We've got converters asking for a slot die that lays an even wet film on a moving web as it passes over a backing roll. They coat solvent-based varnishes and adhesives, mostly in toluene and alcohols, at room temperature. The liquid is about 1 Pa·s at up to 2 l/min, and their pump won't give more than 10 bar. The coat is 1,310 mm wide on every line, and we'd build about 30 dies a year.

The exit gap has to be settable from 0.15 to 0.30 mm with the pump running. Operators trim the film from behind the die, by hand, with no more than 2 N m on the wrench, and I want thickness within 5% across the width once trimmed. They also need to set one lip ahead of or behind the other by up to 0.2 mm. Lips get nicked, so they must be replaceable on site. For cleaning, two people open the die without a hoist, with no more than 100 N between them, and it has to open at least 90 degrees and stay there safely. No leaks at the ends, please, and remember static.

The line is fixed. Closed, the die must fit 1,600 mm between side frames, 220 mm front to back and 160 mm high including the pipe connection. Nothing may stand ahead of the lips, because the roll is there. Behind is a clear aisle. The stand carries 160 kg and holds the die from below with eight M12 screws: two rows 40 mm apart, at 225 and 525 mm each side of the middle. The feed comes up through the middle of the stand and ends in an ISO 2852 clamp ferrule, 50.5 mm flange, 22 mm bore.

---

**What the brief turns into**

- Film flow follows at most the cube of the gap. At 0.15 mm, 5% of film is therefore about 2.5 µm of gap, and that sets the adjusters.
- At 10 bar the liquid pushes the halves apart over a strip averaging 66 mm wide. Pressure falls to nothing along the 19 mm exit land, so the strip counts as 56.5 mm: 1 MPa × 56.5 × 1,310 = 74 kN.
- The roll takes the front, so adjusters, hinge and offset screws go to the rear and the ends.

**1. Two solid halves, joined behind the channel**

The lower half sits on the stand and holds the channel and the moving lip. The upper half is stiff and swings away. Together they are 166 mm deep and 102 mm high. Another 20 mm of height would add 166 × 20 × 1,310 mm³ of steel, about 34 kg, and break the 160 kg limit.

Thirty-four M12 bolts clamp the halves on a 0.5 mm shim. At 70 N m each gives 70 / (0.2 × 0.012) = 29 kN, about 1,000 kN in all. The liquid acts ahead of the bolts and pries about the rear edge of the shim, which roughly doubles 74 kN to 150 kN at the bolts. The margin is still above six on average, and about four at the middle pair, which stands 52 mm apart and furthest back.

**2. Spreading the liquid**

The feed enters underneath at mid-width through a 22 mm bore. A plain T-shaped channel with a constant land would starve the ends by whatever pressure the run outward costs. The manifold therefore sweeps forward 16 mm towards each end and gets shallower, from 16 to 6.5 mm. The preland in front of it is 0.75 mm high and shortens from 26 to 15 mm. At 2 l/min it loses 0.19 bar in the middle and 0.11 bar at the ends, which leaves 0.08 bar for the run. A second shallow cavity evens out what remains, and a 19 mm land forms the film.

**3. Moving the lip by microns**

The lower lip hangs on a 3 mm web left above a 9 mm notch. A foot below the web is pushed by 34 screws at 37.5 mm pitch.

- A plain M8×1 screw would move the lip 1.2 mm a turn, so 2.5 µm would be 0.8 degree of wrench. A differential screw, M8×1 at the rear and M5×0.8 in the foot, moves the foot 0.2 mm a turn and the lip 0.24 mm. Now 2.5 µm is 4 degrees.
- Two turns tilt the lip 0.4 / 33.25 = 0.012 rad. Over the 39.5 mm from web to lip that closes the 0.5 mm relaxed gap to about 0.03 mm. Shoulders on the screw stop it there.
- Web stress is E·t·θ/2L = 200,000 × 3 × 0.012 / 18 = 400 MPa, and an estimated 480 MPa with the stiffening of the round corners. Annealed 304 would yield at about 200 MPa. 17-4PH aged to H1025 yields near 1,000 MPa.
- The relaxed gap is 0.2 mm wider than the widest working one. The bent web therefore presses each screw with about 300 N or more, which keeps thread play taken up.
- The foot is slit into one finger per screw, so that neighbours can be set differently.

Both nuts are aluminium bronze, because stainless threads gall on stainless under load. The stainless body bolts, undone at every cleaning, need an anti-seize paste, which must still be specified. The rear nut is clamped by a yoke at any angle, which sets the stop for each screw.

**4. Replaceable lips**

Lips cut into the bodies would mean regrinding a half of about 50 to 70 kg for one nick. Each lip is a separate hardened 17-4PH insert held by 34 M5 screws. Its seat slopes 25 degrees, so the screws also draw it back onto a ground face and a 2 mm FKM cord.

**5. Lip offset**

A bar keyed to the lower body is the datum. Six loose shims, 0.5 mm thick for flush lips, stand between it and the upper body. Twelve M8 screws pull the upper body back and six push it forward. Shims of 0.25 or 0.75 mm shift the lip 0.25 mm each way, and the setting returns without measuring.

**6. Ends that seal two bodies at once**

A gasket under a plain bolted plate would depend on that plate staying flat over both halves. Instead seven M6 set screws an end push a 10 mm pressure plate and a 3 mm FKM gasket against both. The gasket is squeezed 20%. That takes an estimated 10 kN over 1,600 mm², about 6 MPa against 1 MPa of liquid. A keeper screw draws the seal back 1.6 mm before opening, so the rubber is not dragged.

**7. Opening without a hoist**

Lifting the upper half off means about 55 kg, or 270 N a person. The end plates therefore form hinges on 8 mm pins in lined bushes. With the weight 80 mm from the pivot, 55 × 9.81 × 0.08 = 43 N m. Two 600 mm bars screwed into the top bring this to about 75 N in all. The plates rest on the ears at 182 degrees, and chained 5 mm pins lock the hinge there or at 90 degrees. Four jack screws break the joint first.

**Making thirty a year**

- Bodies, inserts, offset bar: milled from bar, then ground on mating faces. This asks for open sections and grinding relief in the insert seats.
- End plates and yokes: milled and drilled, with rounded pocket corners and open slots.
- Shims, pressure plates: laser cut from sheet of one thickness.
- Gaskets: knife cut from sheet, because FKM gives off hydrogen fluoride under a laser.
- Adjusting screws, nuts, hinge pins, feed adapter: turned.
- Bought: screws, dowels, bushes, lock pins, chains, cords, O-ring, earth lugs.

**Assembly**

1. Fit dowels and lip nuts to the lower body, then its lip insert with cord.
2. Run in the adjusting screws; add nuts and yokes.
3. Fit the offset bar and body shim.
4. Fit the upper insert and jack screws to the upper body and lower it on. Add offset shims and screws.
5. Tighten the body bolts from the centre outward.
6. Fit the lower end plates, then the upper ones with seals drawn back. Hinge pins go in before the upper plates' screws, whose blackened pair goes in front.
7. Slacken the keepers, turn the seal screws in evenly, and fit lock pins, chains, earth lugs and feed adapter.
8. Set each stop at 0.03 mm, set the gap, and leak test.

**Check against the brief**

- Coat 1,310 mm: met, with lips 1,310 mm long.
- Solvents: FKM suits toluene, but methanol swells common grades. The buyer must list every solvent before the FKM grade and the gaskets' adhesive are released.
- Gap 0.30 mm: met, between the 0.03 mm stop and the relaxed 0.5 mm. Gap 0.15 mm under pressure: an estimated 0.1 mm is reachable at 10 bar; to be tested.
- 2 l/min within 10 bar: met by calculation, about 6 bar at the 0.15 mm gap. The tilted lip tapers the land, which lowers the loss from that of a parallel slot.
- Film within 5%: to be tested. One screw's push spreads about three pitches each way, so screws are turned in groups of five.
- Wrench 2 N m: about 1.3 N m for an estimated 1.2 kN a screw. The end gaskets grip the moving lip, so the last screws will be stiffer; to be tested.
- Offset 0.2 mm: met with extra shims, up to 0.25 mm; only the 0.5 mm ones are in the model yet. It needs bolts, upper plate screws and seals slackened, so it is not a running adjustment.
- Lips replaceable on site: met, by 34 M5 screws each. The lower ones are turned from below, where the stand must leave room. Inserts are reground as a pair.
- Opening: met by calculation, 75 N of 100 N and 182 degrees for 90, with locks. The bars are separate tools and hang down behind the die when it is fully open, so the aisle must be clear.
- End leaks: to be tested. The seal force acts below the upper plates' screws and pries at them about the plate's top edge: 10 × 32 / 8.5 = 38 kN. If the front two M8 screws held that alone, each would carry 19 kN, close to the 22 kN that an A4-80 screw stands. That is too close for a joint that holds back toluene, so these two are class 12.9 at each end, in blackened steel like the seal screws: 36.6 mm² × 1,080 MPa = 39.5 kN, twice the load.
- Static: met with both halves wired to the plant's earth. The lower half is bonded through its stand screws, but the brief does not say that the stand is earthed, and a spark could light the solvent while the die is open. Each half therefore has its own earth lug, which takes wire up to 16 mm². Both wires are fitted at the line before the first solvent, the upper one with slack for the full swing.
- Size: met, 1,426 × 191 × 138 mm with the adjusting screws fully out, within 1,600 × 220 × 160 mm. Nothing stands ahead of the lips.
- Mass: met, 144 kg of 160 kg.
- Stand screws and ferrule: met, eight M12 threads in rows 40 mm apart, at 225 and 525 mm; 50.5 mm flange, 22 mm bore.

design.py (build123d, millimetres) builds the pieces and their assembly, and ends with product, the parts list, where each made piece names the folder of its shop programs. Its other words: bodies: what moves as one, the first standing still; joins: how the copies of a body hold; joints: a tree, each at 0 in the pose drawn; after: joints that move first; stops: copies that meet at the end of a range; couples: gears, screws, belts and cables; order: each copy with the way it comes from, and how far; show: about six seconds of the product at work; stands: false if it is held, hung or bolted down; mounted: what a wall, door or bench holds; comes_out: pulls right out; flexes: a piece that bends as the hinge; part_of: the larger machine; yearly: how many are made in a year; spec: the ratings, loads, sizes and flows of such a product. Part 1 of 2:

FILE: design.py
from math import atan2, cos, degrees, radians, sin, tan

from build123d import *


# x runs from the rear face to the lips, y along the die from its middle, z up from the underside.
# An outline is a list of corners (x, z, radius).
HALF, TOP, PARTING, GAP = 655, 102, 65, 0.5  # GAP: the shim, and the slot with the lip relaxed for flushing
ROOF = PARTING + GAP
PITCH, ADJUSTERS = 37.5, 34
UP, DOWN, FORE, AFT = (0, 0, 1), (0, 0, -1), (1, 0, 0), (-1, 0, 0)
SIDES = NEAR, FAR = -1, 1

# ISO metric screws
THREAD_PITCH = {4: 0.7, 5: 0.8, 6: 1, 8: 1.25, 10: 1.5, 12: 1.75, 16: 2}
CORE = {4: 3.3, 5: 4.2, 6: 5, 8: 6.8, 10: 8.5, 12: 10.2, 16: 14}
CLEAR = {4: 4.5, 5: 6, 6: 6.6, 8: 9, 10: 11, 12: 13.5}  # wide for M5: the lip inserts shrink in hardening
COUNTERBORE = {4: 8, 5: 10, 6: 11, 8: 14, 12: 20}
HEAD = {4: 7, 5: 8.5, 6: 10, 8: 13, 12: 18}
KEY = {4: 3, 5: 4, 6: 5, 8: 6, 12: 10}

# Lip inserts and their seal cords; each seat slopes, so that the screws wedge the insert back on its cord
INSERT_X, INSERT_L, INSERT_H, SEAT, SEAT_ANGLE = 140, 26, 17, 15, 25
LIP_X, NOSE_X, SEAT_H = INSERT_X + INSERT_L, INSERT_X + SEAT, INSERT_H - SEAT * tan(radians(SEAT_ANGLE))
UNDERCUT = 1.5  # grinding relief in the corner of each seat
LIP_FACE, CAVITY_DEPTH, CAVITY_REAR_R, CAVITY_FRONT_R = 0.5, 1.5, 6, 17  # the second cavity's arcs meet flush at the joint
INSERT_SCREW_X, INSERT_HEAD_Z, INSERT_THREAD_Z = 8.5, 18.5, 11.5
CORD_Z, CORD_D, CORD_DEPTH, CORD_MOUTH, CORD_FLOOR = 4.5, 2, 1.6, 1.9, 2.9  # a dovetail keeps the cord

# Flow channel: inlet, throat, coat-hanger manifold and preland
INLET_X, INLET_D, THROAT_L, THROAT_DEPTH = 74, 22, 16, 14  # the inlet lies where the bolts clamp the shim
MANIFOLD_X, MANIFOLD_R, MANIFOLD_DEPTH, MANIFOLD_ANGLE = 92, 6, 16, 60
MANIFOLD_SWEEP, MANIFOLD_RISE, PRELAND_DEPTH = 16, 9.5, 0.25

# Flexure and the foot that hangs from it, slit into one finger for each adjuster
NOTCH_X, FOOT_X, FOOT_Z, SHELF_Z, NOTCH_R, WEB, SLIT_W, SLIT_Z = 122, 131, 20, 41, 3, 3, 5, 57
FLEX_X, FLEX_Z = (NOTCH_X + FOOT_X) / 2, PARTING - PRELAND_DEPTH - WEB / 2

# Differential adjusters in two bronze nuts: M8x1 under the yoke, M5x0.8 in the foot, 0.2 a turn
# At every working slot, 0.3 to 0.1, the flexure presses each with 300 N or more, which takes up the threads' play.
ADJUSTER_Z, FINE_PITCH, THREAD_PLAY = 30, 1, 0.17
YOKE_H, YOKE_W, YOKE_T, YOKE_HOLES, YOKE_BORE, YOKE_SINK = 36, 14, 15, 24, 8.5, 4.5
NUT_AF, NUT_T, NUT_ROOM, YOKE_GAP = 13, 9, 15.5, 0.2  # the yoke clamps the nut at any angle, which sets the stop
LIP_NUT_D, LIP_NUT_L, LIP_NUT_HEAD, LIP_NUT_RELIEF_D, LIP_NUT_THREAD = 10, 14, 3, 8.5, 12  # blind, M10x1 outside
HEAD_X, HEX_AF, HEX_H, WAIST_D = -23, 5.5, 6, 6.5
STROKE, SHANK_D, SHANK_HOLE, NOSE_HOLE, STOP_X = 2, 9, 9.5, 7, 112  # the shank's shoulders stop the lip each way
BARREL_L, TIP_L, THREAD_LEAD, RELIEF = 12, 9, 0.6, 2
STALK_D, STALK_R = 3.8, 1  # the stalk behind the tip bends as the foot tilts
BARREL_X, TIP_X = STROKE - RELIEF - BARREL_L, INSERT_X - LIP_NUT_L
BARREL_LEAD, END_X = (8 - WAIST_D) / 2, TIP_X + TIP_L

# Bodies and offset bar
LEDGE_Z, BAR_W, BAR_H, OFFSET_Z, BAR_END = 51, 18, 23, 65, HALF - 1
GROOVE_X, GROOVE_Z, GROOVE_PLAY, BAR_LIFT = 4, 47, 0.02, 0.2  # the bar is keyed in a ground groove
FENCE_X, FENCE_Z = BAR_W + 1, 55  # the offset shims stand in the slit between bar and fence
SOLE_X, CHIN, BROW_X, BROW_Z, EDGE = 102, (118, 10), 143, 87.5, 1
SCALLOP_X, SCALLOP_Y, SCALLOP_Z, SCALLOP_R = 105, 631, 97, 8
OFFSET_SHIM, OFFSET_SHIM_L, HOOK_R, HEEL_X, HEEL_Z, STEP_X = 0.5, 140, 3, 40, FENCE_Z + 1, 50
BACK_X = BAR_W + OFFSET_SHIM
BOLT_X, BOLT_Y, BOLT_STEP, BOLT_SINK, SINK = 80.5, 26, 1, 12.5, 8.5
DOWEL_D, DOWEL_L, DOWEL_OUT, PLATE_DOWEL_OUT = 6, 16, 2.5, 6
SHIM_HOLE, SHIM_SLOT = DOWEL_D + 0.2, 8  # the body shim has a hole for the near dowel and a slot for the far one

# End plates, which are also the hinges
PLATE_T, CHEEK, SIDE_PLAY, EAR_R, CLEVIS_Z = 34, 8, 0.1, 15, 54
PIVOT = PIVOT_X, PIVOT_Z = 2, TOP - EAR_R
EAR_X, SHOULDER_X = PIVOT_X - EAR_R, PIVOT_X + EAR_R + 0.5
OPEN = 270 - 2 * degrees(atan2(EAR_R, SHOULDER_X - PIVOT_X))  # the plates' shoulders then lie on the ears
PIN_D, PIN_PLAY, PIN_CHAMFER, BUSH_D, PIN_COLLAR, PIN_GROOVE, STEM_L = 8, 0.03, 0.5, 10, (14, 2), (7, 6), 16  # journal and bushes
# The chained lock pins park in the hinge pins; through ear and tongue they hold the die upright or fully open
LOCK_D, LOCK_HOLE, LOCK_GRIP, LOCK_L, LOCK_HEAD, EYE_D, BALL_D, BALL_OUT, BALL_GROOVE = 5, 5.1, 16, 22, (7, 8), 3, 2, 0.45, (6.2, 2.5)
LOCK_R, LOCK_ANGLE, LOCK_DEPTH = 10, -30, LOCK_GRIP - PIN_COLLAR[1]
EAR_LOCK, *TONGUE_LOCKS = [(PIVOT_X + LOCK_R * cos(radians(LOCK_ANGLE - swing)), PIVOT_Z + LOCK_R * sin(radians(LOCK_ANGLE - swing)))
                           for swing in (0, 90, OPEN)]
UPPER_PLATE = [(EAR_X, 70, 2), (SHOULDER_X, 62, 0), (70, 62, 10), (84, 53, 3), (141, 53, 3), (150, 70, 20), (150, 88, 12),
               (142, SCALLOP_Z, 6), (90, SCALLOP_Z, 9), (84, TOP, 1), (EAR_X, TOP, EAR_R)]
LOWER_PLATE = [(EAR_X, 38, 10), (5, 20, 10), (88, 20, 5), (97, 26, 10), (128, 26, 3), (143, 50, 1), (PIVOT_X + EAR_R, 50, 12),
               (PIVOT_X + EAR_R, TOP, EAR_R), (EAR_X, TOP, EAR_R)]
UPPER_SCREWS = [(30, 80.5), (78.5, 80.5), (94, 88.5), (135, 88.5)]
LOWER_SCREWS = [(19.5, 29), (82.5, 29), (93.5, 39.5), (109, 36.5)]
SEAL_SCREWS = [(x, PARTING - 6.5) for x in (87, 103, 120, 136)] + [(x, PARTING + 6.5) for x in (107, 121, 139)]
KEEPER, TETHER_X, TETHER_THREAD, LUG_AT, LUG_T = (96, 69), 64, 9, (29, -649, TOP), 1.5
LOWER_LUG_AT = (40, -HALF, 10)  # below the near lower plate, with its wire to the rear
PLATE_DOWELS, FOOT_PLAY = [(34, 38), (70, 38)], 0.2  # the lower plates stand clear of the moving foot
GASKET_T, GASKET_FITTED, PRESSER_T, RECESS_DEPTH, SEAL_THREAD = 3, 2.4, 10, 14, 14  # 75 Shore A, squeezed 20% by about 10 kN
KEEPER_SINK, KEEPER_SLACK = 8.4, 1  # the keeper is slack in use, and draws the seal back before the die is opened
GUIDES, GUIDE_D, GUIDE_L, GUIDE_HOLE = [(88, 70), (130, 70)], 4, 20, 4.1  # two pins guide each pressure plate
SEAL_LIFT, GUIDE_DEPTH = RECESS_DEPTH - PRESSER_T - GASKET_FITTED, RECESS_DEPTH + GUIDE_L - PRESSER_T + 1
SEAL_X = LIP_X - 1  # the squeezed gasket swells flush with the lips
SEAL = [(82, 54, 3), (141, 54, 10), (SEAL_X, 62.5, 1), (SEAL_X, 68, 1), (141, 76, 10), (82, 76, 6)]
RECESS = [(81, 40, 0), (170, 40, 0), (170, 77, 0), (81, 77, 6.5)]
SKIRT_Z, SKIRT_PLAY = 67, 1  # the upper plates stand clear of the lower body

# Chains that keep the lock pins; their course is (x, out from the body's end, z)
LINK_PITCH, LINK_W, WIRE, RING_R = 5, 3.4, 1, 6
EYE_OUT = PLATE_T + SIDE_PLAY + STEM_L + LOCK_HEAD[1] - EYE_D
CHAIN = [(60, 22, 104.3), (54, 32, 104.8), (51, 37.5, 102.5), (50, 38, 88), (52, 38, 72), (57, 38, 45), (52, 38, 34), (45, 38, 43),
         (43, 39, 57), (32, 42, 68), (18, 50, 72), (6, EYE_OUT, 78.5)]

# Feed adapter with an ISO 2852 clamp ferrule, 1 inch
ADAPTER_H, FLANGE_D, FLANGE_T, FLANGE_HOLES, NECK_D = 26, 76, 8, 45, 25.4
FERRULE_D, FERRULE_T, FERRULE_ANGLE, BEAD_CIRCLE, BEAD_R = 50.5, 2.85, 20, 43.5, 1.25
FERRULE_BACK = FERRULE_T + (FERRULE_D - NECK_D) / 2 * tan(radians(FERRULE_ANGLE))
ORING_BORE, ORING_CORD, ORING_GROOVE = 26, 2.5, (3.4, 1.9)


def row(count, pitch):
    return [(k - (count - 1) / 2) * pitch for k in range(count)]


def mirrored(points, z):
    return [(x, side * y, z) for x, y in points for side in SIDES]


ADJUSTER_YS, SLIT_YS = row(ADJUSTERS, PITCH), row(ADJUSTERS - 1, PITCH)
PULL_YS, PUSH_YS, BAR_YS = row(12, 3 * PITCH), row(6, 6 * PITCH), row(9, 4 * PITCH)
BOLTS = [(BOLT_X + k * BOLT_STEP, BOLT_Y + k * PITCH) for k in range(17)]  # the row follows the manifold
JACKS, TURNING_BARS, BRACKETS = [(78, 82), (78, 607)], [(46, 75), (46, 635)], [(60, 196), (60, 571)]
WELL_X, GUARD_Y, GUARD_Z = 89, 638, 10
DOWELS, MOUNTS = [(60, 450)], [(36, 225), (36, 525), (76, 225), (76, 525)]
YOKE_SCREWS = [(0, y, ADJUSTER_Z + dz) for y in ADJUSTER_YS for dz in row(2, YOKE_HOLES)]
FLANGE_SCREWS = [(INLET_X + x, y, 0) for x in row(2, FLANGE_HOLES) for y in row(2, FLANGE_HOLES)]

NOTCH_TOP = FLEX_Z - WEB / 2
NOTCH = [(SOLE_X, 0, 0), (*CHIN, 0), (CHIN[0], 42, 2), (NOTCH_X, 46, 0), (NOTCH_X, NOTCH_TOP, NOTCH_R), (FOOT_X, NOTCH_TOP, NOTCH_R),
         (FOOT_X, FOOT_Z, 0), (INSERT_X, FOOT_Z, 0), (INSERT_X, SHELF_Z, 2), (NOSE_X, SHELF_Z, 0)]
LOWER_SECTION = [(0, 0, 0), *NOTCH, (NOSE_X, PARTING - SEAT_H, 0), (INSERT_X, PARTING - INSERT_H, 0), (INSERT_X, PARTING, 0),
                 (STEP_X, PARTING, 0), (STEP_X, FENCE_Z, 2), (FENCE_X, FENCE_Z, 0), (FENCE_X, LEDGE_Z, 0), (BAR_W, LEDGE_Z, 0),
                 (BAR_W, GROOVE_Z, 0), (GROOVE_X, GROOVE_Z, 0), (GROOVE_X, LEDGE_Z, 0), (EDGE, LEDGE_Z, 0), (0, LEDGE_Z - EDGE, 0)]
UPPER_SECTION = [(BACK_X, HEEL_Z, 0), (HEEL_X, HEEL_Z, 0), (HEEL_X, ROOF, 0), (INSERT_X, ROOF, 0), (INSERT_X, ROOF + INSERT_H, 0),
                 (NOSE_X, ROOF + SEAT_H, 0), (NOSE_X, BROW_Z, 0), (BROW_X, TOP, 0),
                 (BACK_X + EDGE, TOP, 0), (BACK_X, TOP - EDGE, 0)]
INSERT_SECTION = [(0, 0, 0), (INSERT_L, 0, 0), (INSERT_L, LIP_FACE, 0), (SEAT, SEAT_H, 0), (0, INSERT_H, 0)]
CORD_GROOVE = [(0, CORD_Z - CORD_MOUTH / 2, 0), (CORD_DEPTH, CORD_Z - CORD_FLOOR / 2, 0),
               (CORD_DEPTH, CORD_Z + CORD_FLOOR / 2, 0), (0, CORD_Z + CORD_MOUTH / 2, 0)]

# Holes of the long pieces: (places, direction, diameter or thread, depth); seats of screw heads also give the grip
BAR_BOLTS = [((GROOVE_X + BAR_W) / 2, y, 0) for y in BAR_YS]
PULL_SCREWS, PUSH_SCREWS = [(0, y, OFFSET_Z) for y in PULL_YS], [(0, y, OFFSET_Z) for y in PUSH_YS]
SHANK_HOLES = ([(0, y, ADJUSTER_Z) for y in ADJUSTER_YS], FORE, SHANK_HOLE, STOP_X)
NOSE_HOLES = (SHANK_HOLES[0], FORE, NOSE_HOLE, CHIN[0] + 1)
DOWEL_HOLES = [(mirrored(DOWELS, PARTING), DOWN, DOWEL_D, DOWEL_L - DOWEL_OUT),
               *[([(x, side * HALF, z) for x, z in PLATE_DOWELS], (0, -side, 0), DOWEL_D + 0.05, PLATE_DOWEL_OUT + 1) for side in SIDES]]
PUNCH_HOLES = (mirrored(DOWELS, 0), UP, DOWEL_D - 1, PARTING - DOWEL_L + DOWEL_OUT + 1)  # to drive the shim's dowels out
INLET = ([(INLET_X, 0, 0)], UP, INLET_D, PARTING)
LOWER_SEATS = [(BAR_BOLTS, UP, 6, SINK, GROOVE_Z - SINK),
               ([(INSERT_X + INSERT_SCREW_X, y, SHELF_Z) for y in ADJUSTER_YS], UP, 5, PARTING - INSERT_HEAD_Z - SHELF_Z, INSERT_HEAD_Z - SEAT_H)]
LIP_NUTS = [(INSERT_X, y, ADJUSTER_Z) for y in ADJUSTER_YS]
LOWER_TAPS = [(mirrored(BOLTS, PARTING), DOWN, 12, 20),
              (mirrored(MOUNTS, 0), UP, 12, 18),  # M12 for the stand
              (FLANGE_SCREWS, UP, 6, 10),
              (YOKE_SCREWS, FORE, 4, 11),
              (LIP_NUTS, AFT, LIP_NUT_D, INSERT_X - FOOT_X + 3, FINE_PITCH),
              (mirrored([(0, GUARD_Y)], GUARD_Z), FORE, 8, 12),
              ([LOWER_LUG_AT], (0, 1, 0), 4, 8),
              *[([(x, side * HALF, z) for x, z in LOWER_SCREWS], (0, -side, 0), 8, 12) for side in SIDES]]
UPPER_SEATS = [(mirrored(BOLTS, TOP), DOWN, 12, BOLT_SINK, TOP - BOLT_SINK - ROOF),
               ([(INSERT_X + INSERT_SCREW_X, y, TOP) for y in ADJUSTER_YS], DOWN, 5, TOP - ROOF - INSERT_HEAD_Z, INSERT_HEAD_Z - SEAT_H)]
DOWEL_ROOMS = (mirrored(DOWELS, ROOF), UP, 10, 4)
UPPER_TAPS = [(mirrored(JACKS, TOP), DOWN, 10, TOP - ROOF + 4),  # jack screws, and above them DIN 580 M10 eyes, over the centre of mass
              (mirrored(TURNING_BARS, TOP), DOWN, 16, 24),  # two M16 turning bars, 600 long, swing the upper body with 75 N in all
              (mirrored(BRACKETS, TOP), DOWN, 10, 18),  # M10 for the line's brackets
              ([(WELL_X, 0, TOP)], DOWN, 6, 15),  # M6 temperature probe
              ([(BACK_X, y, OFFSET_Z) for y in PULL_YS], FORE, 8, 13),
              ([LUG_AT], DOWN, 4, 8),
              *[([(x, side * HALF, z) for x, z in UPPER_SCREWS], (0, -side, 0), 8, 12) for side in SIDES]]
BAR_SEATS = (PULL_SCREWS, FORE, 8, SINK, BAR_W - SINK)
BAR_TAPS = [(PUSH_SCREWS, FORE, 8, BAR_W + 4), ([(x, y, GROOVE_Z) for x, y, _ in BAR_BOLTS], UP, 6, 14)]
INSERT_SCREWS = [(INSERT_SCREW_X, y, INSERT_H) for y in ADJUSTER_YS]
INSERT_TAPS, INSERT_SPOTS = (INSERT_SCREWS, DOWN, 5, 11.8), (INSERT_SCREWS, DOWN, CLEAR[5], INSERT_H - INSERT_THREAD_Z)

ABOVE, BELOW = (Align.CENTER, Align.CENTER, Align.MIN), (Align.CENTER, Align.CENTER, Align.MAX)


def corner(before, at, after):
    """Start, middle and end of the arc that rounds a corner."""
    point, radius = Vector(at[:2]), at[2]
    a, b = (Vector(before[:2]) - point).normalized(), (Vector(after[:2]) - point).normalized()
    half = radians(a.get_angle(b)) / 2
    return point + a * radius / tan(half), point + (a + b).normalized() * (radius / sin(half) - radius), point + b * radius / tan(half)


def outline(corners):
    arcs = [corner(corners[k - 2], corners[k - 1], corners[k]) for k in range(len(corners))]
    with BuildSketch() as sketch:
        with BuildLine():
            for arc, following in zip(arcs, arcs[1:] + arcs[:1]):
                if arc[0] != arc[2]:
                    ThreePointArc(*arc)
                if arc[2] != following[0]:
                    Line(arc[2], following[0])
        make_face()
    return sketch.sketch


def facing(places, direction, sink=0):
    """Locations whose -z points in the direction, as a screw's shank does."""
    return [Plane(place, UP if direction[0] else FORE, -Vector(direction)).location * Pos(0, 0, -sink) for place in places]


def drill(places, direction, diameter, depth):
    with Locations(facing(places, direction)):
        Cylinder(diameter / 2, depth, align=BELOW, mode=Mode.SUBTRACT)


def core_hole(size, depth, fine=None):
    return size - fine if fine else CORE[size], depth + 3 * (fine or THREAD_PITCH[size])


def tap(places, direction, size, depth, fine=None):
    drill(places, direction, *core_hole(size, depth, fine))
    drill(places, direction, size, depth)


def seat(places, direction, size, depth, grip):
    drill(places, direction, COUNTERBORE[size], depth)
    drill(places, direction, CLEAR[size], depth + grip)


def undercut(z, way):
    """A groove cut at 45 degrees into the corner of a lip insert's seat, from above (1) or below (-1)."""
    return [(INSERT_X + a * UNDERCUT, z + way * b * UNDERCUT, 0) for a, b in [(-1, 0), (0, -1), (3, 2), (2, 3)]]


def make_lower_body():
    floor, mouth = PARTING - MANIFOLD_DEPTH, MANIFOLD_DEPTH + 1
    toe = MANIFOLD_X + MANIFOLD_R * (1 + tan(radians(MANIFOLD_ANGLE / 2)))
    teardrop = [(MANIFOLD_X, floor, MANIFOLD_R), (toe, floor, MANIFOLD_R),
                (toe + mouth / tan(radians(MANIFOLD_ANGLE)), floor + mouth, 0), (MANIFOLD_X, floor + mouth, 0)]
    with BuildPart() as body:
        with BuildSketch(Plane.XZ):
            add(outline(LOWER_SECTION))
            add(outline(undercut(PARTING - INSERT_H, 1)), mode=Mode.SUBTRACT)
            with Locations((INSERT_X, PARTING - CAVITY_DEPTH + CAVITY_REAR_R)):
                Circle(CAVITY_REAR_R, mode=Mode.SUBTRACT)
        extrude(amount=HALF, both=True)
        with BuildSketch(Plane.YZ.offset(FLEX_X)):
            with Locations([(y, 0) for y in SLIT_YS]):
                SlotOverall(2 * SLIT_Z, SLIT_W, rotation=90)
        extrude(amount=LIP_X - FLEX_X, mode=Mode.SUBTRACT)
        for side in SIDES:
            way = Vector(MANIFOLD_SWEEP, side * HALF, MANIFOLD_RISE)
            extrude(Plane.XZ * outline(teardrop), amount=way.length, dir=way.normalized(), mode=Mode.SUBTRACT)
        with BuildSketch(Plane.XY.offset(PARTING)):
            Polygon(*hanger(MANIFOLD_X + MANIFOLD_R, LIP_X), align=None)
        extrude(amount=PRELAND_DEPTH, dir=DOWN, mode=Mode.SUBTRACT)
        with BuildSketch(Plane.XY.offset(PARTING)):
            with Locations((INLET_X + THROAT_L / 2, 0)):
                SlotCenterToCenter(THROAT_L, INLET_D)
        extrude(amount=-THROAT_DEPTH, mode=Mode.SUBTRACT)
        for holes in (SHANK_HOLES, NOSE_HOLES, *DOWEL_HOLES, PUNCH_HOLES, INLET):
            drill(*holes)
        for holes in LOWER_SEATS:
            seat(*holes)
        for holes in LOWER_TAPS:
            tap(*holes)
    return body.part


def hanger(apex_x, straight_x):
    """Plan of the strip between the coat hanger's V and a straight edge."""
    return [(apex_x + MANIFOLD_SWEEP, HALF), (apex_x, 0), (apex_x + MANIFOLD_SWEEP, -HALF), (straight_x, -HALF), (straight_x, HALF)]


def make_upper_body():
    with BuildPart() as scallop:
        Box(60, 60, 20, align=(Align.MIN, Align.CENTER, Align.MIN))
        fillet(scallop.edges().filter_by(Axis.X), SCALLOP_R)
    with BuildPart() as body:
        with BuildSketch(Plane.XZ):
            add(outline(UPPER_SECTION))
            add(outline(undercut(ROOF + INSERT_H, -1)), mode=Mode.SUBTRACT)
            with Locations((INSERT_X, ROOF + CAVITY_DEPTH - CAVITY_REAR_R)):
                Circle(CAVITY_REAR_R, mode=Mode.SUBTRACT)
        extrude(amount=HALF, both=True)
        with Locations(mirrored([(SCALLOP_X, SCALLOP_Y + 30)], SCALLOP_Z)):
            add(scallop.part, mode=Mode.SUBTRACT)
        drill(*DOWEL_ROOMS)
        for holes in UPPER_SEATS:
            seat(*holes)
        for holes in UPPER_TAPS:
            tap(*holes)
    return body.part


def make_lip_insert():
    with BuildPart() as insert:
        with BuildSketch(Plane.XZ):
            add(outline(INSERT_SECTION))
            add(outline(CORD_GROOVE), mode=Mode.SUBTRACT)
            with Locations((0, CAVITY_DEPTH - CAVITY_FRONT_R)):
                Circle(CAVITY_FRONT_R, mode=Mode.SUBTRACT)
        extrude(amount=HALF, both=True)
        drill(*INSERT_SPOTS)
        tap(*INSERT_TAPS)
    return insert.part


def make_offset_bar():
    with BuildPart() as bar:
        with Locations((BAR_W / 2, 0, LEDGE_Z + BAR_H)):
            Box(BAR_W, 2 * BAR_END, BAR_H - BAR_LIFT, align=BELOW)
        with Locations((BAR_W, 0, GROOVE_Z)):  # key
            Box(BAR_W - GROOVE_X - GROOVE_PLAY, 2 * BAR_END, BAR_H, align=(Align.MAX, Align.CENTER, Align.MIN))
        long_edges = bar.edges().filter_by(Axis.Y)
        chamfer(long_edges.group_by(Axis.X)[0] + long_edges.group_by(Axis.Z)[0], EDGE)
        seat(*BAR_SEATS)
        for holes in BAR_TAPS:
            tap(*holes)
    return bar.part


def make_body_shim():
    with BuildPart() as shim:
        with BuildSketch():
            Polygon(*hanger(MANIFOLD_X, STEP_X)[::-1], align=None)
            with Locations((INLET_X + THROAT_L / 2, 0)):
                SlotCenterToCenter(THROAT_L, INLET_D, mode=Mode.SUBTRACT)
            for places, diameter in (BOLTS, CLEAR[12]), (JACKS, CLEAR[10]), (DOWELS, SHIM_HOLE):
                with Locations(mirrored(places, 0)):
                    Circle(diameter / 2, mode=Mode.SUBTRACT)
            with Locations(DOWELS):
                SlotOverall(SHIM_SLOT, SHIM_HOLE, rotation=90, mode=Mode.SUBTRACT)
        extrude(amount=GAP)
    return shim.part


def make_offset_shim():
    with BuildPart() as shim:
        with BuildSketch():
            RectangleRounded(OFFSET_SHIM_L, BAR_H, 2, align=(Align.CENTER, Align.MIN))
            with GridLocations(1.5 * PITCH, 0, 3, 1):  # drops over two pull screws and a push screw
                SlotCenterToCenter(2 * (OFFSET_Z - LEDGE_Z), CLEAR[8], rotation=90, mode=Mode.SUBTRACT)
            with Locations([(x, OFFSET_Z - LEDGE_Z) for x in row(2, OFFSET_SHIM_L)]):  # a hooked feeler lifts it out
                Circle(HOOK_R, mode=Mode.SUBTRACT)
        extrude(amount=OFFSET_SHIM)
    return shim.part


def on_plate(points, side, out=PLATE_T):
    """Places on an end plate, whose inner face is y = 0, and the direction toward the die."""
    return [(x, side * out, z) for x, z in points], (0, -side, 0)


def make_upper_plate(side):
    with BuildPart() as plate:
        with BuildSketch(Plane.XZ):
            add(outline(UPPER_PLATE))
        extrude(amount=-side * PLATE_T)
        with Locations((SHOULDER_X, 0, PIVOT_Z), (SHOULDER_X, side * PLATE_T, PIVOT_Z)):  # leaves the hinge's tongue
            Box(3 * EAR_R, 2 * (CHEEK + SIDE_PLAY), TOP, align=(Align.MAX, Align.CENTER, Align.CENTER), mode=Mode.SUBTRACT)
        with BuildSketch(Plane.XZ):
            add(outline(RECESS))
        extrude(amount=-side * RECESS_DEPTH, mode=Mode.SUBTRACT)
        with Locations((LIP_X / 2, 0, SKIRT_Z)):
            Box(LIP_X, 2 * SKIRT_PLAY, SKIRT_Z, align=BELOW, mode=Mode.SUBTRACT)
        drill(*on_plate([PIVOT], side), PIN_D, PLATE_T)
        drill(*on_plate(TONGUE_LOCKS, side), LOCK_HOLE, PLATE_T)
        drill(*on_plate(TONGUE_LOCKS, -side, 0), CLEAR[6], PLATE_T - LOCK_DEPTH)  # the lock pin's ball springs out here
        drill(*on_plate(GUIDES, -side, 0), GUIDE_HOLE, GUIDE_DEPTH)
        for points, size, sink in (UPPER_SCREWS, 8, SINK), ([KEEPER], 5, KEEPER_SINK):
            with Locations(facing(*on_plate(points, side))):
                CounterBoreHole(CLEAR[size] / 2, COUNTERBORE[size] / 2, sink)
        drill(*on_plate(SEAL_SCREWS, side), CLEAR[6], PLATE_T - RECESS_DEPTH - SEAL_THREAD)
        tap(*on_plate(SEAL_SCREWS, side), 6, PLATE_T)
        drill([(PIVOT_X, side * PLATE_T / 2, TOP)], DOWN, 5, EAR_R)  # M5 into the pin's bore
        tap([(TETHER_X, side * PLATE_T / 2, TOP)], DOWN, 5, TETHER_THREAD)
    return plate.part


def make_lower_plate(side):
    with BuildPart() as plate:
        with BuildSketch(Plane.XZ):
            add(outline(LOWER_PLATE))
        extrude(amount=-side * PLATE_T)
        with Locations((PIVOT_X, side * PLATE_T / 2, CLEVIS_Z)):
            Box(4 * EAR_R, PLATE_T - 2 * CHEEK, TOP, align=ABOVE, mode=Mode.SUBTRACT)
        with Locations((FLEX_X, 0, 0)):
            Box(LIP_X - FLEX_X, 2 * FOOT_PLAY, TOP, align=(Align.MIN, Align.CENTER, Align.MIN), mode=Mode.SUBTRACT)
        drill(*on_plate([PIVOT], side), BUSH_D, PLATE_T)
        drill(*on_plate([EAR_LOCK], side), LOCK_HOLE, PLATE_T / 2)
        drill(*on_plate(PLATE_DOWELS, -side, 0), DOWEL_D, DOWEL_L - PLATE_DOWEL_OUT)
        with Locations(facing(*on_plate(LOWER_SCREWS, side))):
            CounterBoreHole(CLEAR[8] / 2, COUNTERBORE[8] / 2, SINK)
    return plate.part


def make_pressure_plate():
    with BuildPart() as plate:
        with BuildSketch():
            add(outline(SEAL))
        extrude(amount=PRESSER_T / 2, both=True)
        with Locations(KEEPER):
            Hole(5 / 2)  # M5
        with Locations(GUIDES):
            Hole(GUIDE_D / 2)
    return plate.part


def make_end_gasket():
    with BuildPart() as gasket:
        with BuildSketch():
            add(outline(SEAL))
        extrude(amount=GASKET_T / 2, both=True)
    return gasket.part


def make_hinge_pin():
    with BuildPart() as pin:
        Cylinder((PIN_D - PIN_PLAY) / 2, PLATE_T, align=BELOW)
        Cylinder(PIN_COLLAR[0] / 2, PIN_COLLAR[1], align=ABOVE)
        Cylinder(PIN_D / 2, STEM_L, align=ABOVE)
        ends = pin.edges().filter_by(GeomType.CIRCLE).sort_by(Axis.Z)
        chamfer([ends[0], ends[-1]], PIN_CHAMFER)
        with Locations((0, 0, -PLATE_T / 2)):  # groove for the set screw
            Cylinder(PIN_D / 2, PIN_GROOVE[1], mode=Mode.SUBTRACT)
            Cylinder(PIN_GROOVE[0] / 2, PIN_GROOVE[1])
        drill([(0, 0, STEM_L)], DOWN, LOCK_HOLE, LOCK_L + 1)
        drill([(0, 0, STEM_L - LOCK_GRIP)], DOWN, *BALL_GROOVE)
    return pin.part


def make_yoke():
    with BuildPart() as yoke:
        with BuildSketch(Plane.XY.offset(YOKE_GAP)):
            RectangleRounded(YOKE_H, YOKE_W, EDGE)
        extrude(amount=YOKE_T - YOKE_GAP)
        Box(NUT_ROOM, YOKE_W, NUT_T, align=ABOVE, mode=Mode.SUBTRACT)
        Hole(YOKE_BORE / 2)
        seat([(x, 0, YOKE_T) for x in row(2, YOKE_HOLES)], DOWN, 4, YOKE_SINK, YOKE_T)
    return yoke.part


def make_lip_nut():
    with BuildPart() as nut:
        with Locations((0, 0, -RELIEF)):
            Cylinder(LIP_NUT_D / 2, LIP_NUT_L - RELIEF, align=BELOW)
        chamfer(nut.edges().sort_by(Axis.Z)[0], THREAD_LEAD)
        Cylinder(LIP_NUT_RELIEF_D / 2, RELIEF, align=BELOW)
        with BuildSketch():
            RegularPolygon(NUT_AF / 2, 6, major_radius=False)
        extrude(amount=LIP_NUT_HEAD)
        tap([(0, 0, -LIP_NUT_L)], UP, 5, LIP_NUT_THREAD)
    return nut.part


def make_adjuster_nut():
    with BuildPart() as nut:
        with BuildSketch():
            RegularPolygon(NUT_AF / 2, 6, major_radius=False)
            Circle(8 / 2, mode=Mode.SUBTRACT)
        extrude(amount=NUT_T)
    return nut.part


def make_adjusting_screw():
    steps = [(0, HEAD_X + HEX_H), (WAIST_D, HEAD_X + HEX_H), (WAIST_D, BARREL_X), (8, BARREL_X + BARREL_LEAD), (8, STROKE - RELIEF),  # M8x1
             (WAIST_D, STROKE - RELIEF), (WAIST_D, STROKE), (SHANK_D, STROKE), (SHANK_D, STOP_X - STROKE),
             (STALK_D, STOP_X - STROKE), (STALK_D, TIP_X - RELIEF),
             (5, TIP_X), (5, END_X - THREAD_LEAD), (5 - 2 * THREAD_LEAD, END_X), (0, END_X)]  # M5
    with BuildPart() as screw:  # its z is the die's x
        with BuildSketch(Plane.XZ) as section:
            Polygon(*[(diameter / 2, z) for diameter, z in steps], align=None)
            fillet(section.vertices().sort_by_distance((STALK_D / 2, STOP_X - STROKE))[0], STALK_R)
        revolve(axis=Axis.Z)
        with BuildSketch(Plane.XY.offset(HEAD_X)):
            RegularPolygon(HEX_AF / 2, 6, major_radius=False)
        extrude(amount=HEX_H)
    return screw.part


def make_feed_adapter():
    under = ADAPTER_H - FLANGE_T
    with BuildPart() as adapter:
        with BuildSketch(Plane.XZ):
            Polygon((INLET_D / 2, 0), (FERRULE_D / 2, 0), (FERRULE_D / 2, FERRULE_T), (NECK_D / 2, FERRULE_BACK), (NECK_D / 2, under),
                    (FLANGE_D / 2, under), (FLANGE_D / 2, ADAPTER_H), (INLET_D / 2, ADAPTER_H), align=None)
            with Locations((BEAD_CIRCLE / 2, 0)):
                Circle(BEAD_R, mode=Mode.SUBTRACT)
            with Locations(((ORING_BORE + ORING_CORD) / 2, ADAPTER_H)):
                Rectangle(ORING_GROOVE[0], 2 * ORING_GROOVE[1], mode=Mode.SUBTRACT)
        revolve(axis=Axis.Z)
        with GridLocations(FLANGE_HOLES, FLANGE_HOLES, 2, 2):
            Hole(CLEAR[6] / 2)
    return adapter.part


# Bought parts
def make_cap_screw(size, length):
    with BuildPart() as screw:
        Cylinder(HEAD[size] / 2, size, align=ABOVE)
        Cylinder(size / 2, length, align=BELOW)
        ends = screw.edges().filter_by(GeomType.CIRCLE).sort_by(Axis.Z)
        chamfer([ends[0], ends[-1]], size / 10)
        with BuildSketch(Plane.XY.offset(size)):
            RegularPolygon(KEY[size] / 2, 6, major_radius=False)
        extrude(amount=-0.55 * size, mode=Mode.SUBTRACT)
    return screw.part


def make_button_screw(size, length):
    with BuildPart() as screw:
        Cylinder(0.95 * size, 0.55 * size, align=ABOVE)
        fillet(screw.edges().sort_by(Axis.Z)[-1], 0.48 * size)
        Cylinder(size / 2, length, align=BELOW)
        with BuildSketch(Plane.XY.offset(0.55 * size)):
            RegularPolygon((size + 1) / 4, 6, major_radius=False)
        extrude(amount=-0.35 * size, mode=Mode.SUBTRACT)
    return screw.part


def make_set_screw(size, length):
    with BuildPart() as screw:
        Cylinder(size / 2, length, align=BELOW)
        chamfer(screw.edges().sort_by(Axis.Z)[0], THREAD_LEAD)
        with BuildSketch():
            RegularPolygon(size / 4, 6, major_radius=False)
        extrude(amount=-size / 2, mode=Mode.SUBTRACT)
    return screw.part


def make_round(diameter, length):
    with BuildPart() as part:
        Cylinder(diameter / 2, length, align=ABOVE)
    return part.part


def make_hinge_bush():
    with BuildPart() as bush:
        Cylinder(BUSH_D / 2, CHEEK, align=ABOVE)
        chamfer(bush.edges().filter_by(GeomType.CIRCLE), 0.6, 0.2, reference=bush.faces().filter_by(GeomType.CYLINDER)[0])
        Hole(PIN_D / 2)
        Box(0.2, BUSH_D, 2 * CHEEK, align=(Align.CENTER, Align.MAX, Align.CENTER), mode=Mode.SUBTRACT)  # the strip's joint
    return bush.part


def make_lock_pin():
    with BuildPart() as pin:
        Cylinder(LOCK_D / 2, LOCK_L, align=BELOW)
        Cylinder(LOCK_HEAD[0] / 2, LOCK_HEAD[1], align=ABOVE)
        ends = pin.edges().filter_by(GeomType.CIRCLE).sort_by(Axis.Z)
        chamfer([ends[0], ends[-1]], PIN_CHAMFER)
        drill([(LOCK_HEAD[0] / 2, 0, LOCK_HEAD[1] - EYE_D)], AFT, EYE_D, LOCK_HEAD[0])
        with Locations(((LOCK_D - BALL_D) / 2 + BALL_OUT, 0, -LOCK_GRIP - BALL_D / 2)):  # sprung ball
            Sphere(BALL_D / 2)
    return pin.part


def make_earth_lug():
    with BuildPart() as lug:
        with BuildSketch():
            with Locations((5, 0)):
                RectangleRounded(20, 9, 2)
            Circle(CLEAR[4] / 2, mode=Mode.SUBTRACT)
        extrude(amount=LUG_T)
        with BuildSketch():  # barrel for the wire
            with Locations((10.5, 0)):
                RectangleRounded(9, 9, 2)
        extrude(amount=8)
        with Locations((10.5, 0, 8)):  # pinch screw
            Cylinder(3, 2, align=ABOVE)
        with Locations((10.5, 0, 10)):
            Box(1, 6, 2, mode=Mode.SUBTRACT)
        drill([(15, 0, 4)], AFT, 5.5, 9)
    return lug.part


def make_chain(side):
    course = Spline([(x, side * out, z) for x, out, z in CHAIN])
    count = round(course.length / LINK_PITCH / 2) * 2
    joints = [course @ (1 - k / count) for k in range(count + 1) if k not in (8, 9)]  # the pull ring spans three pitches
    loop = SlotOverall(LINK_PITCH + 1.5 * WIRE, LINK_W).wire()
    link = sweep(Plane(loop @ 0, z_dir=loop % 0) * Circle(WIRE / 2), loop)
    pull_ring = Torus(1.5 * LINK_PITCH + 0.75 * WIRE, WIRE / 2)
    places = [Plane((a + b) / 2, b - a, (b - a).cross(Vector(0, side, 0.5))).location * Rot(90 * k, 0, 0)
              for k, (a, b) in enumerate(zip(joints, joints[1:]))]
    with BuildPart() as chain:
        with Locations((TETHER_X, side * PLATE_T / 2, TOP)):  # eyelet under the screw
            Cylinder(6.5, WIRE, align=ABOVE)
            Hole(CLEAR[5] / 2)
        with Locations((PIVOT_X, side * EYE_OUT, PIVOT_Z - RING_R + 0.3)):
            Torus(RING_R, WIRE / 2, rotation=(90, 0, 0))
        add([place * (pull_ring if k == 7 else link) for k, place in enumerate(places)])
    return chain.part


if __name__ == "__main__":
    die = Pos(0, 0, ADAPTER_H)
    end = {side: die * Pos(0, side * HALF, 0) for side in SIDES}
    lips = [die * Pos(INSERT_X, 0, PARTING) * Rot(180, 0, 0), die * Pos(INSERT_X, 0, ROOF)]
    lugs = [die * Pos(LUG_AT), die * Plane(LOWER_LUG_AT, AFT, (0, -1, 0)).location]
    adjusters = [die * Location((0, y, ADJUSTER_Z), (0, -90, 0)) for y in ADJUSTER_YS]

    def at_ends(points, out):
        return [end[side] * place for side in SIDES for place in facing(*on_plate(points, side, out))]

    def in_die(places, direction, sink=0):
        return [die * place for place in facing(places, direction, sink)]

    insert, cord, offset_shim = make_lip_insert(), make_round(CORD_D, 2 * HALF), make_offset_shim()
    yoke, nut, lip_nut, adjusting_screw = make_yoke(), make_adjuster_nut(), make_lip_nut(), make_adjusting_screw()
    gasket, pressure_plate, pin = make_end_gasket(), make_pressure_plate(), make_hinge_pin()
    bush, dowel, guide = make_hinge_bush(), make_round(DOWEL_D, DOWEL_L), make_round(GUIDE_D, GUIDE_L)
    cap = {size: make_cap_screw(*size) for size in [(12, 40), (8, 35), (8, 20), (6, 50), (6, 16), (5, 20), (5, 12), (4, 20)]}
    grub = {size: make_set_screw(*size) for size in [(10, 16), (8, 12), (6, 16), (5, 8)]}
    assembly = Compound(children=[
        die * make_lower_body(),  # Lower body-1
        die * make_upper_body(),  # Upper body-1
        die * Pos(0, 0, PARTING) * make_body_shim(),  # Body shim-1
        *[place * dowel for place in in_die(mirrored(DOWELS, PARTING), DOWN, DOWEL_L - DOWEL_OUT)],  # Dowel
        *[place * cap[12, 40] for place in in_die(mirrored(BOLTS, TOP), DOWN, BOLT_SINK)],  # Body bolt
        *[place * grub[10, 16] for place in in_die(mirrored(JACKS, ROOF + 1), DOWN, -16)],  # Jack screw
        *[lip * insert for lip in lips],  # Lip insert
        *[lip * Location((CORD_DEPTH / 2, HALF, CORD_Z), (90, 0, 0)) * cord for lip in lips],  # Seal cord
        *[lip * place * cap[5, 12] for lip in lips for place in facing(INSERT_SCREWS, DOWN, INSERT_H - INSERT_HEAD_Z)],  # Insert screw
        die * make_offset_bar(),  # Offset bar-1
        *[place * cap[6, 50] for place in in_die(BAR_BOLTS, UP, SINK)],  # Bar screw
        *[die * Pos(BAR_W, y, LEDGE_Z) * Plane.YZ.location * offset_shim for y in PUSH_YS],  # Offset shim
        *[place * cap[8, 20] for place in in_die(PULL_SCREWS, FORE, SINK)],  # Offset screw
        *[place * grub[8, 12] for place in in_die(PUSH_SCREWS, FORE, BACK_X - 12)],  # Push screw
        *[place * yoke for place in adjusters],  # Yoke
        *[place * Rot(0, 0, 30) * nut for place in adjusters],  # Adjuster nut
        *[place * lip_nut for place in in_die(LIP_NUTS, AFT)],  # Lip nut
        *[place * Rot(180, 0, 0) * adjusting_screw for place in adjusters],  # Adjusting screw
        *[place * cap[4, 20] for place in in_die(YOKE_SCREWS, FORE, YOKE_SINK - YOKE_T)],  # Yoke screw
        end[NEAR] * make_lower_plate(NEAR),  # Near lower plate-1
        end[FAR] * make_lower_plate(FAR),  # Far lower plate-1
        *[place * dowel for place in at_ends(PLATE_DOWELS, -PLATE_DOWEL_OUT)],  # Plate dowel
        end[NEAR] * make_upper_plate(NEAR),  # Near upper plate-1
        end[FAR] * make_upper_plate(FAR),  # Far upper plate-1
        *[place * cap[8, 35] for points in (UPPER_SCREWS[:2], LOWER_SCREWS) for place in at_ends(points, PLATE_T - SINK)],  # Plate screw
        *[place * cap[8, 35] for place in at_ends(UPPER_SCREWS[2:], PLATE_T - SINK)],  # Front screw
        *[end[side] * Location((0, side * GASKET_T / 2, 0), (90, 0, 0)) * gasket for side in SIDES],  # End gasket
        *[end[side] * Location((0, side * (GASKET_FITTED + PRESSER_T / 2), 0), (90, 0, 0)) * pressure_plate for side in SIDES],  # Pressure plate
        *[place * guide for place in at_ends(GUIDES, GASKET_FITTED)],  # Guide pin
        *[place * grub[6, 16] for place in at_ends(SEAL_SCREWS, GASKET_FITTED + PRESSER_T + 16)],  # Seal screw
        *[place * cap[5, 20] for place in at_ends([KEEPER], PLATE_T - KEEPER_SINK + KEEPER_SLACK)],  # Keeper screw
        *[place * bush for out in (0, PLATE_T - CHEEK) for place in at_ends([PIVOT], out)],  # Hinge bush
        *[place * pin for place in at_ends([PIVOT], PLATE_T + SIDE_PLAY)],  # Hinge pin
        *[place * make_lock_pin() for place in at_ends([PIVOT], PLATE_T + SIDE_PLAY + STEM_L)],  # Lock pin
        *[place * grub[5, 8] for place in in_die(mirrored([(PIVOT_X, HALF + PLATE_T / 2)], PIVOT_Z + PIN_GROOVE[0] / 2), DOWN, -8)],  # Pin screw
        *[place * make_button_screw(5, 8) for place in in_die(mirrored([(TETHER_X, HALF + PLATE_T / 2)], TOP + 1), DOWN)],  # Chain screw
        end[NEAR] * make_chain(NEAR),  # Near chain-1
        end[FAR] * make_chain(FAR),  # Far chain-1
        *[lug * make_earth_lug() for lug in lugs],  # Earth lug
        *[lug * Pos(0, 0, LUG_T) * make_button_screw(4, 8) for lug in lugs],  # Lug screw
        Pos(INLET_X, 0, 0) * make_feed_adapter(),  # Feed adapter-1
        die * Pos(INLET_X, 0, -ORING_GROOVE[1] / 2) * Torus((ORING_BORE + ORING_CORD) / 2, ORING_CORD / 2),  # Inlet O-ring-1
        *[place * cap[6, 16] for place in in_die(FLANGE_SCREWS, UP, -FLANGE_T)],  # Adapter screw
    ])


def copies(piece, last, first=1):
    return [f"{piece}-{k}" for k in range(first, last + 1)]


def put(names, direction, travel):
    return {"put": names, "from": direction, "travel": travel}


def lifted(x, y, z):
    return [x, y, z + ADAPTER_H]


def end_steps(k, side, name):
    out, inward = (0, side, 0), (0, -side, 0)
    clevis = [{"put": [f"{name} lower plate-1"]}, put([f"Hinge bush-{k}"], inward, 20), put([f"Hinge bush-{k + 2}"], out, 20),
              put(copies("Plate dowel", 2 * k, 2 * k - 1), inward, 20)]
    presser = [{"put": [f"Pressure plate-{k}"]}, put(copies("Guide pin", 2 * k, 2 * k - 1), out, 20), put([f"End gasket-{k}"], inward, 20)]
    seal = [{"put": [f"{name} upper plate-1"]}, put([f"@{name} presser"], inward, 30), put([f"Keeper screw-{k}"], out, 40)]
    return [{"group": f"{name} clevis", "steps": clevis}, put([f"@{name} clevis"], out, 40), put(copies("Plate screw", 4 * k + 4, 4 * k + 1), out, 50),
            {"group": f"{name} presser", "steps": presser}, {"group": f"{name} seal", "steps": seal}, put([f"@{name} seal"], UP, 70),
            put([f"Hinge pin-{k}"], out, 45), put([f"Pin screw-{k}"], UP, 20), put(copies("Plate screw", 2 * k, 2 * k - 1), out, 50),
            put(copies("Front screw", 2 * k, 2 * k - 1), out, 50),
            put(copies("Seal screw", 7 * k, 7 * k - 6), out, 40), put([f"Lock pin-{k}"], out, 30),
            {"put": [f"{name} chain-1"], "in_place": "opened"}, put([f"Chain screw-{k}"], UP, 20)]


DIE_STEEL, STAINLESS = "stainless steel 17-4PH", "stainless steel 304"  # 17-4PH comes aged (H1025), but for lip inserts and hinge pins
BRONZE, FKM = "bronze CuAl10", "rubber FKM"
MADE = {"Lower body": DIE_STEEL, "Upper body": DIE_STEEL, "Lip insert": DIE_STEEL, "Offset bar": DIE_STEEL, "Body shim": "stainless steel 316L",
        "Offset shim": STAINLESS, "Yoke": DIE_STEEL, "Adjuster nut": BRONZE, "Lip nut": BRONZE, "Adjusting screw": DIE_STEEL,
        "Near lower plate": STAINLESS, "Far lower plate": STAINLESS, "Near upper plate": STAINLESS,
        "Far upper plate": STAINLESS, "End gasket": FKM, "Pressure plate": DIE_STEEL, "Hinge pin": DIE_STEEL,
        "Feed adapter": "stainless steel 316L"}
FINISH = {BRONZE: "bronze", FKM: "black rubber"}
SCREWS = {"Body bolt": "ISO4762 M12x40", "Jack screw": "ISO4026 M10x16", "Insert screw": "ISO4762 M5x12", "Bar screw": "ISO4762 M6x50",
          "Offset screw": "ISO4762 M8x20", "Yoke screw": "ISO4762 M4x20", "Plate screw": "ISO4762 M8x35", "Keeper screw": "ISO4762 M5x20",
          "Chain screw": "ISO7380 M5x8", "Adapter screw": "ISO4762 M6x16"}  # cap screws are A4-80
BLACK_SCREWS = {"Push screw": "ISO4026 M8x12", "Seal screw": "ISO4026 M6x16", "Pin screw": "ISO4026 M5x8",
                "Front screw": "ISO4762 M8x35"}  # front screws are class 12.9, as the seals pry at them
TURN = 360 * STROKE / FINE_PITCH
LEAD = FINE_PITCH - THREAD_PITCH[5]
FLEX = degrees(LEAD * TURN / 360 / (FLEX_Z - ADJUSTER_Z))  # two turns in leave a slot of 0.03, or 0.1 at 10 bar
LOST_FLEX = degrees(THREAD_PLAY / (FLEX_Z - ADJUSTER_Z))  # in pulling beyond the relaxed slot, which opens to about 0.75
LOWER_LIP_SCREWS, UPPER_LIP_SCREWS = copies("Insert screw", ADJUSTERS), copies("Insert screw", 2 * ADJUSTERS, ADJUSTERS + 1)
ENDS = list(enumerate(SIDES, 1))
SEALED = list(enumerate([(side, (x, side * HALF, z)) for side in SIDES for x, z in SEAL_SCREWS], 1))
SLACKENED = {f"seal screw {k}": 360 * SEAL_LIFT / THREAD_PITCH[6] for k, _ in SEALED}
ADJUSTED = list(enumerate(ADJUSTER_YS, 1))
BOLTED, PULLED = list(enumerate(mirrored(BOLTS, TOP), 1)), list(enumerate(PULL_SCREWS, 1))
UNDONE = {**{f"bolt {k}": 360 * 108 for k, _ in BOLTED}, **{f"offset {k}": 360 * 24 for k, _ in PULLED},
          **SLACKENED, **{f"seal {k}": SEAL_LIFT for k, _ in ENDS}}
TRIM = {f"adjuster {k}": TURN / 2 ** abs(k - 3) for k in range(1, 6)}

product = {
    "name": "Slot die coating head",
    "yearly": 30,
    "pieces": {
        **{name: {"folder": name.lower().replace(" ", "_"), "material": material, "finish": FINISH.get(material, "stainless steel")}
           for name, material in MADE.items()},
        **{name: {"bought": size, "finish": "stainless steel"} for name, size in SCREWS.items()},
        **{name: {"bought": size, "finish": "blackened steel"} for name, size in BLACK_SCREWS.items()},
        **{f"{name} chain": {"bought": f"tether chain 1 x 5 with rings and eyelet, {name.lower()} end", "material": STAINLESS,
                             "finish": "stainless steel", "grams": 5} for name in ("Near", "Far")},
        **{name: {"bought": "ISO2338 6x16", "finish": "stainless steel"} for name in ("Dowel", "Plate dowel")},
        "Guide pin": {"bought": "ISO2338 4x20", "finish": "stainless steel"},
        "Lock pin": {"bought": "detent pin 5 x 16 with eye, stainless, 12 kN double shear", "material": STAINLESS, "finish": "stainless steel", "grams": 5.5},
        "Hinge bush": {"bought": "wrapped composite bush 8 x 10 x 8", "material": "mild steel strip with sintered bronze and PTFE lining",
                       "finish": "tin-plated steel", "grams": 1.7},
        "Seal cord": {"bought": "round seal cord 2 mm, FKM", "material": FKM, "finish": "black rubber", "grams": 8},
        "Inlet O-ring": {"bought": "ORING 26x2.5", "material": FKM, "finish": "black rubber"},
        "Earth lug": {"bought": "copper earthing lug with pinch screw, 16 mm2", "material": "copper", "finish": "copper", "grams": 5.5},
        "Lug screw": {"bought": "ISO7380 M4x8", "finish": "copper"},
    },
    "bodies": {
        "frame": ["Lower body-1"],
        "upper": ["Upper body-1", "Lip insert-2", "Seal cord-2", *UPPER_LIP_SCREWS, *copies("Jack screw", 4),
                  "Near upper plate-1", "Far upper plate-1", *copies("Plate screw", 4), *copies("Front screw", 4),
                  *[name for piece in ("Hinge pin", "Lock pin", "Pin screw", "Chain screw") for name in copies(piece, 2)],
                  "Near chain-1", "Far chain-1", "Earth lug-1", "Lug screw-1"],
        "lip": ["Lip insert-1", "Seal cord-1", *LOWER_LIP_SCREWS, "Lip nut-3"],
        **{f"seal {k}": [f"Pressure plate-{k}", f"End gasket-{k}", f"Keeper screw-{k}", *copies("Guide pin", 2 * k, 2 * k - 1)] for k, _ in ENDS},
        **{f"seal screw {k}": [f"Seal screw-{k}"] for k, _ in SEALED},
        **{f"adjuster {k}": [f"Adjusting screw-{k}"] for k, _ in ADJUSTED},
        **{f"bolt {k}": [f"Body bolt-{k}"] for k, _ in BOLTED},
        **{f"offset {k}": [f"Offset screw-{k}"] for k, _ in PULLED},
    },
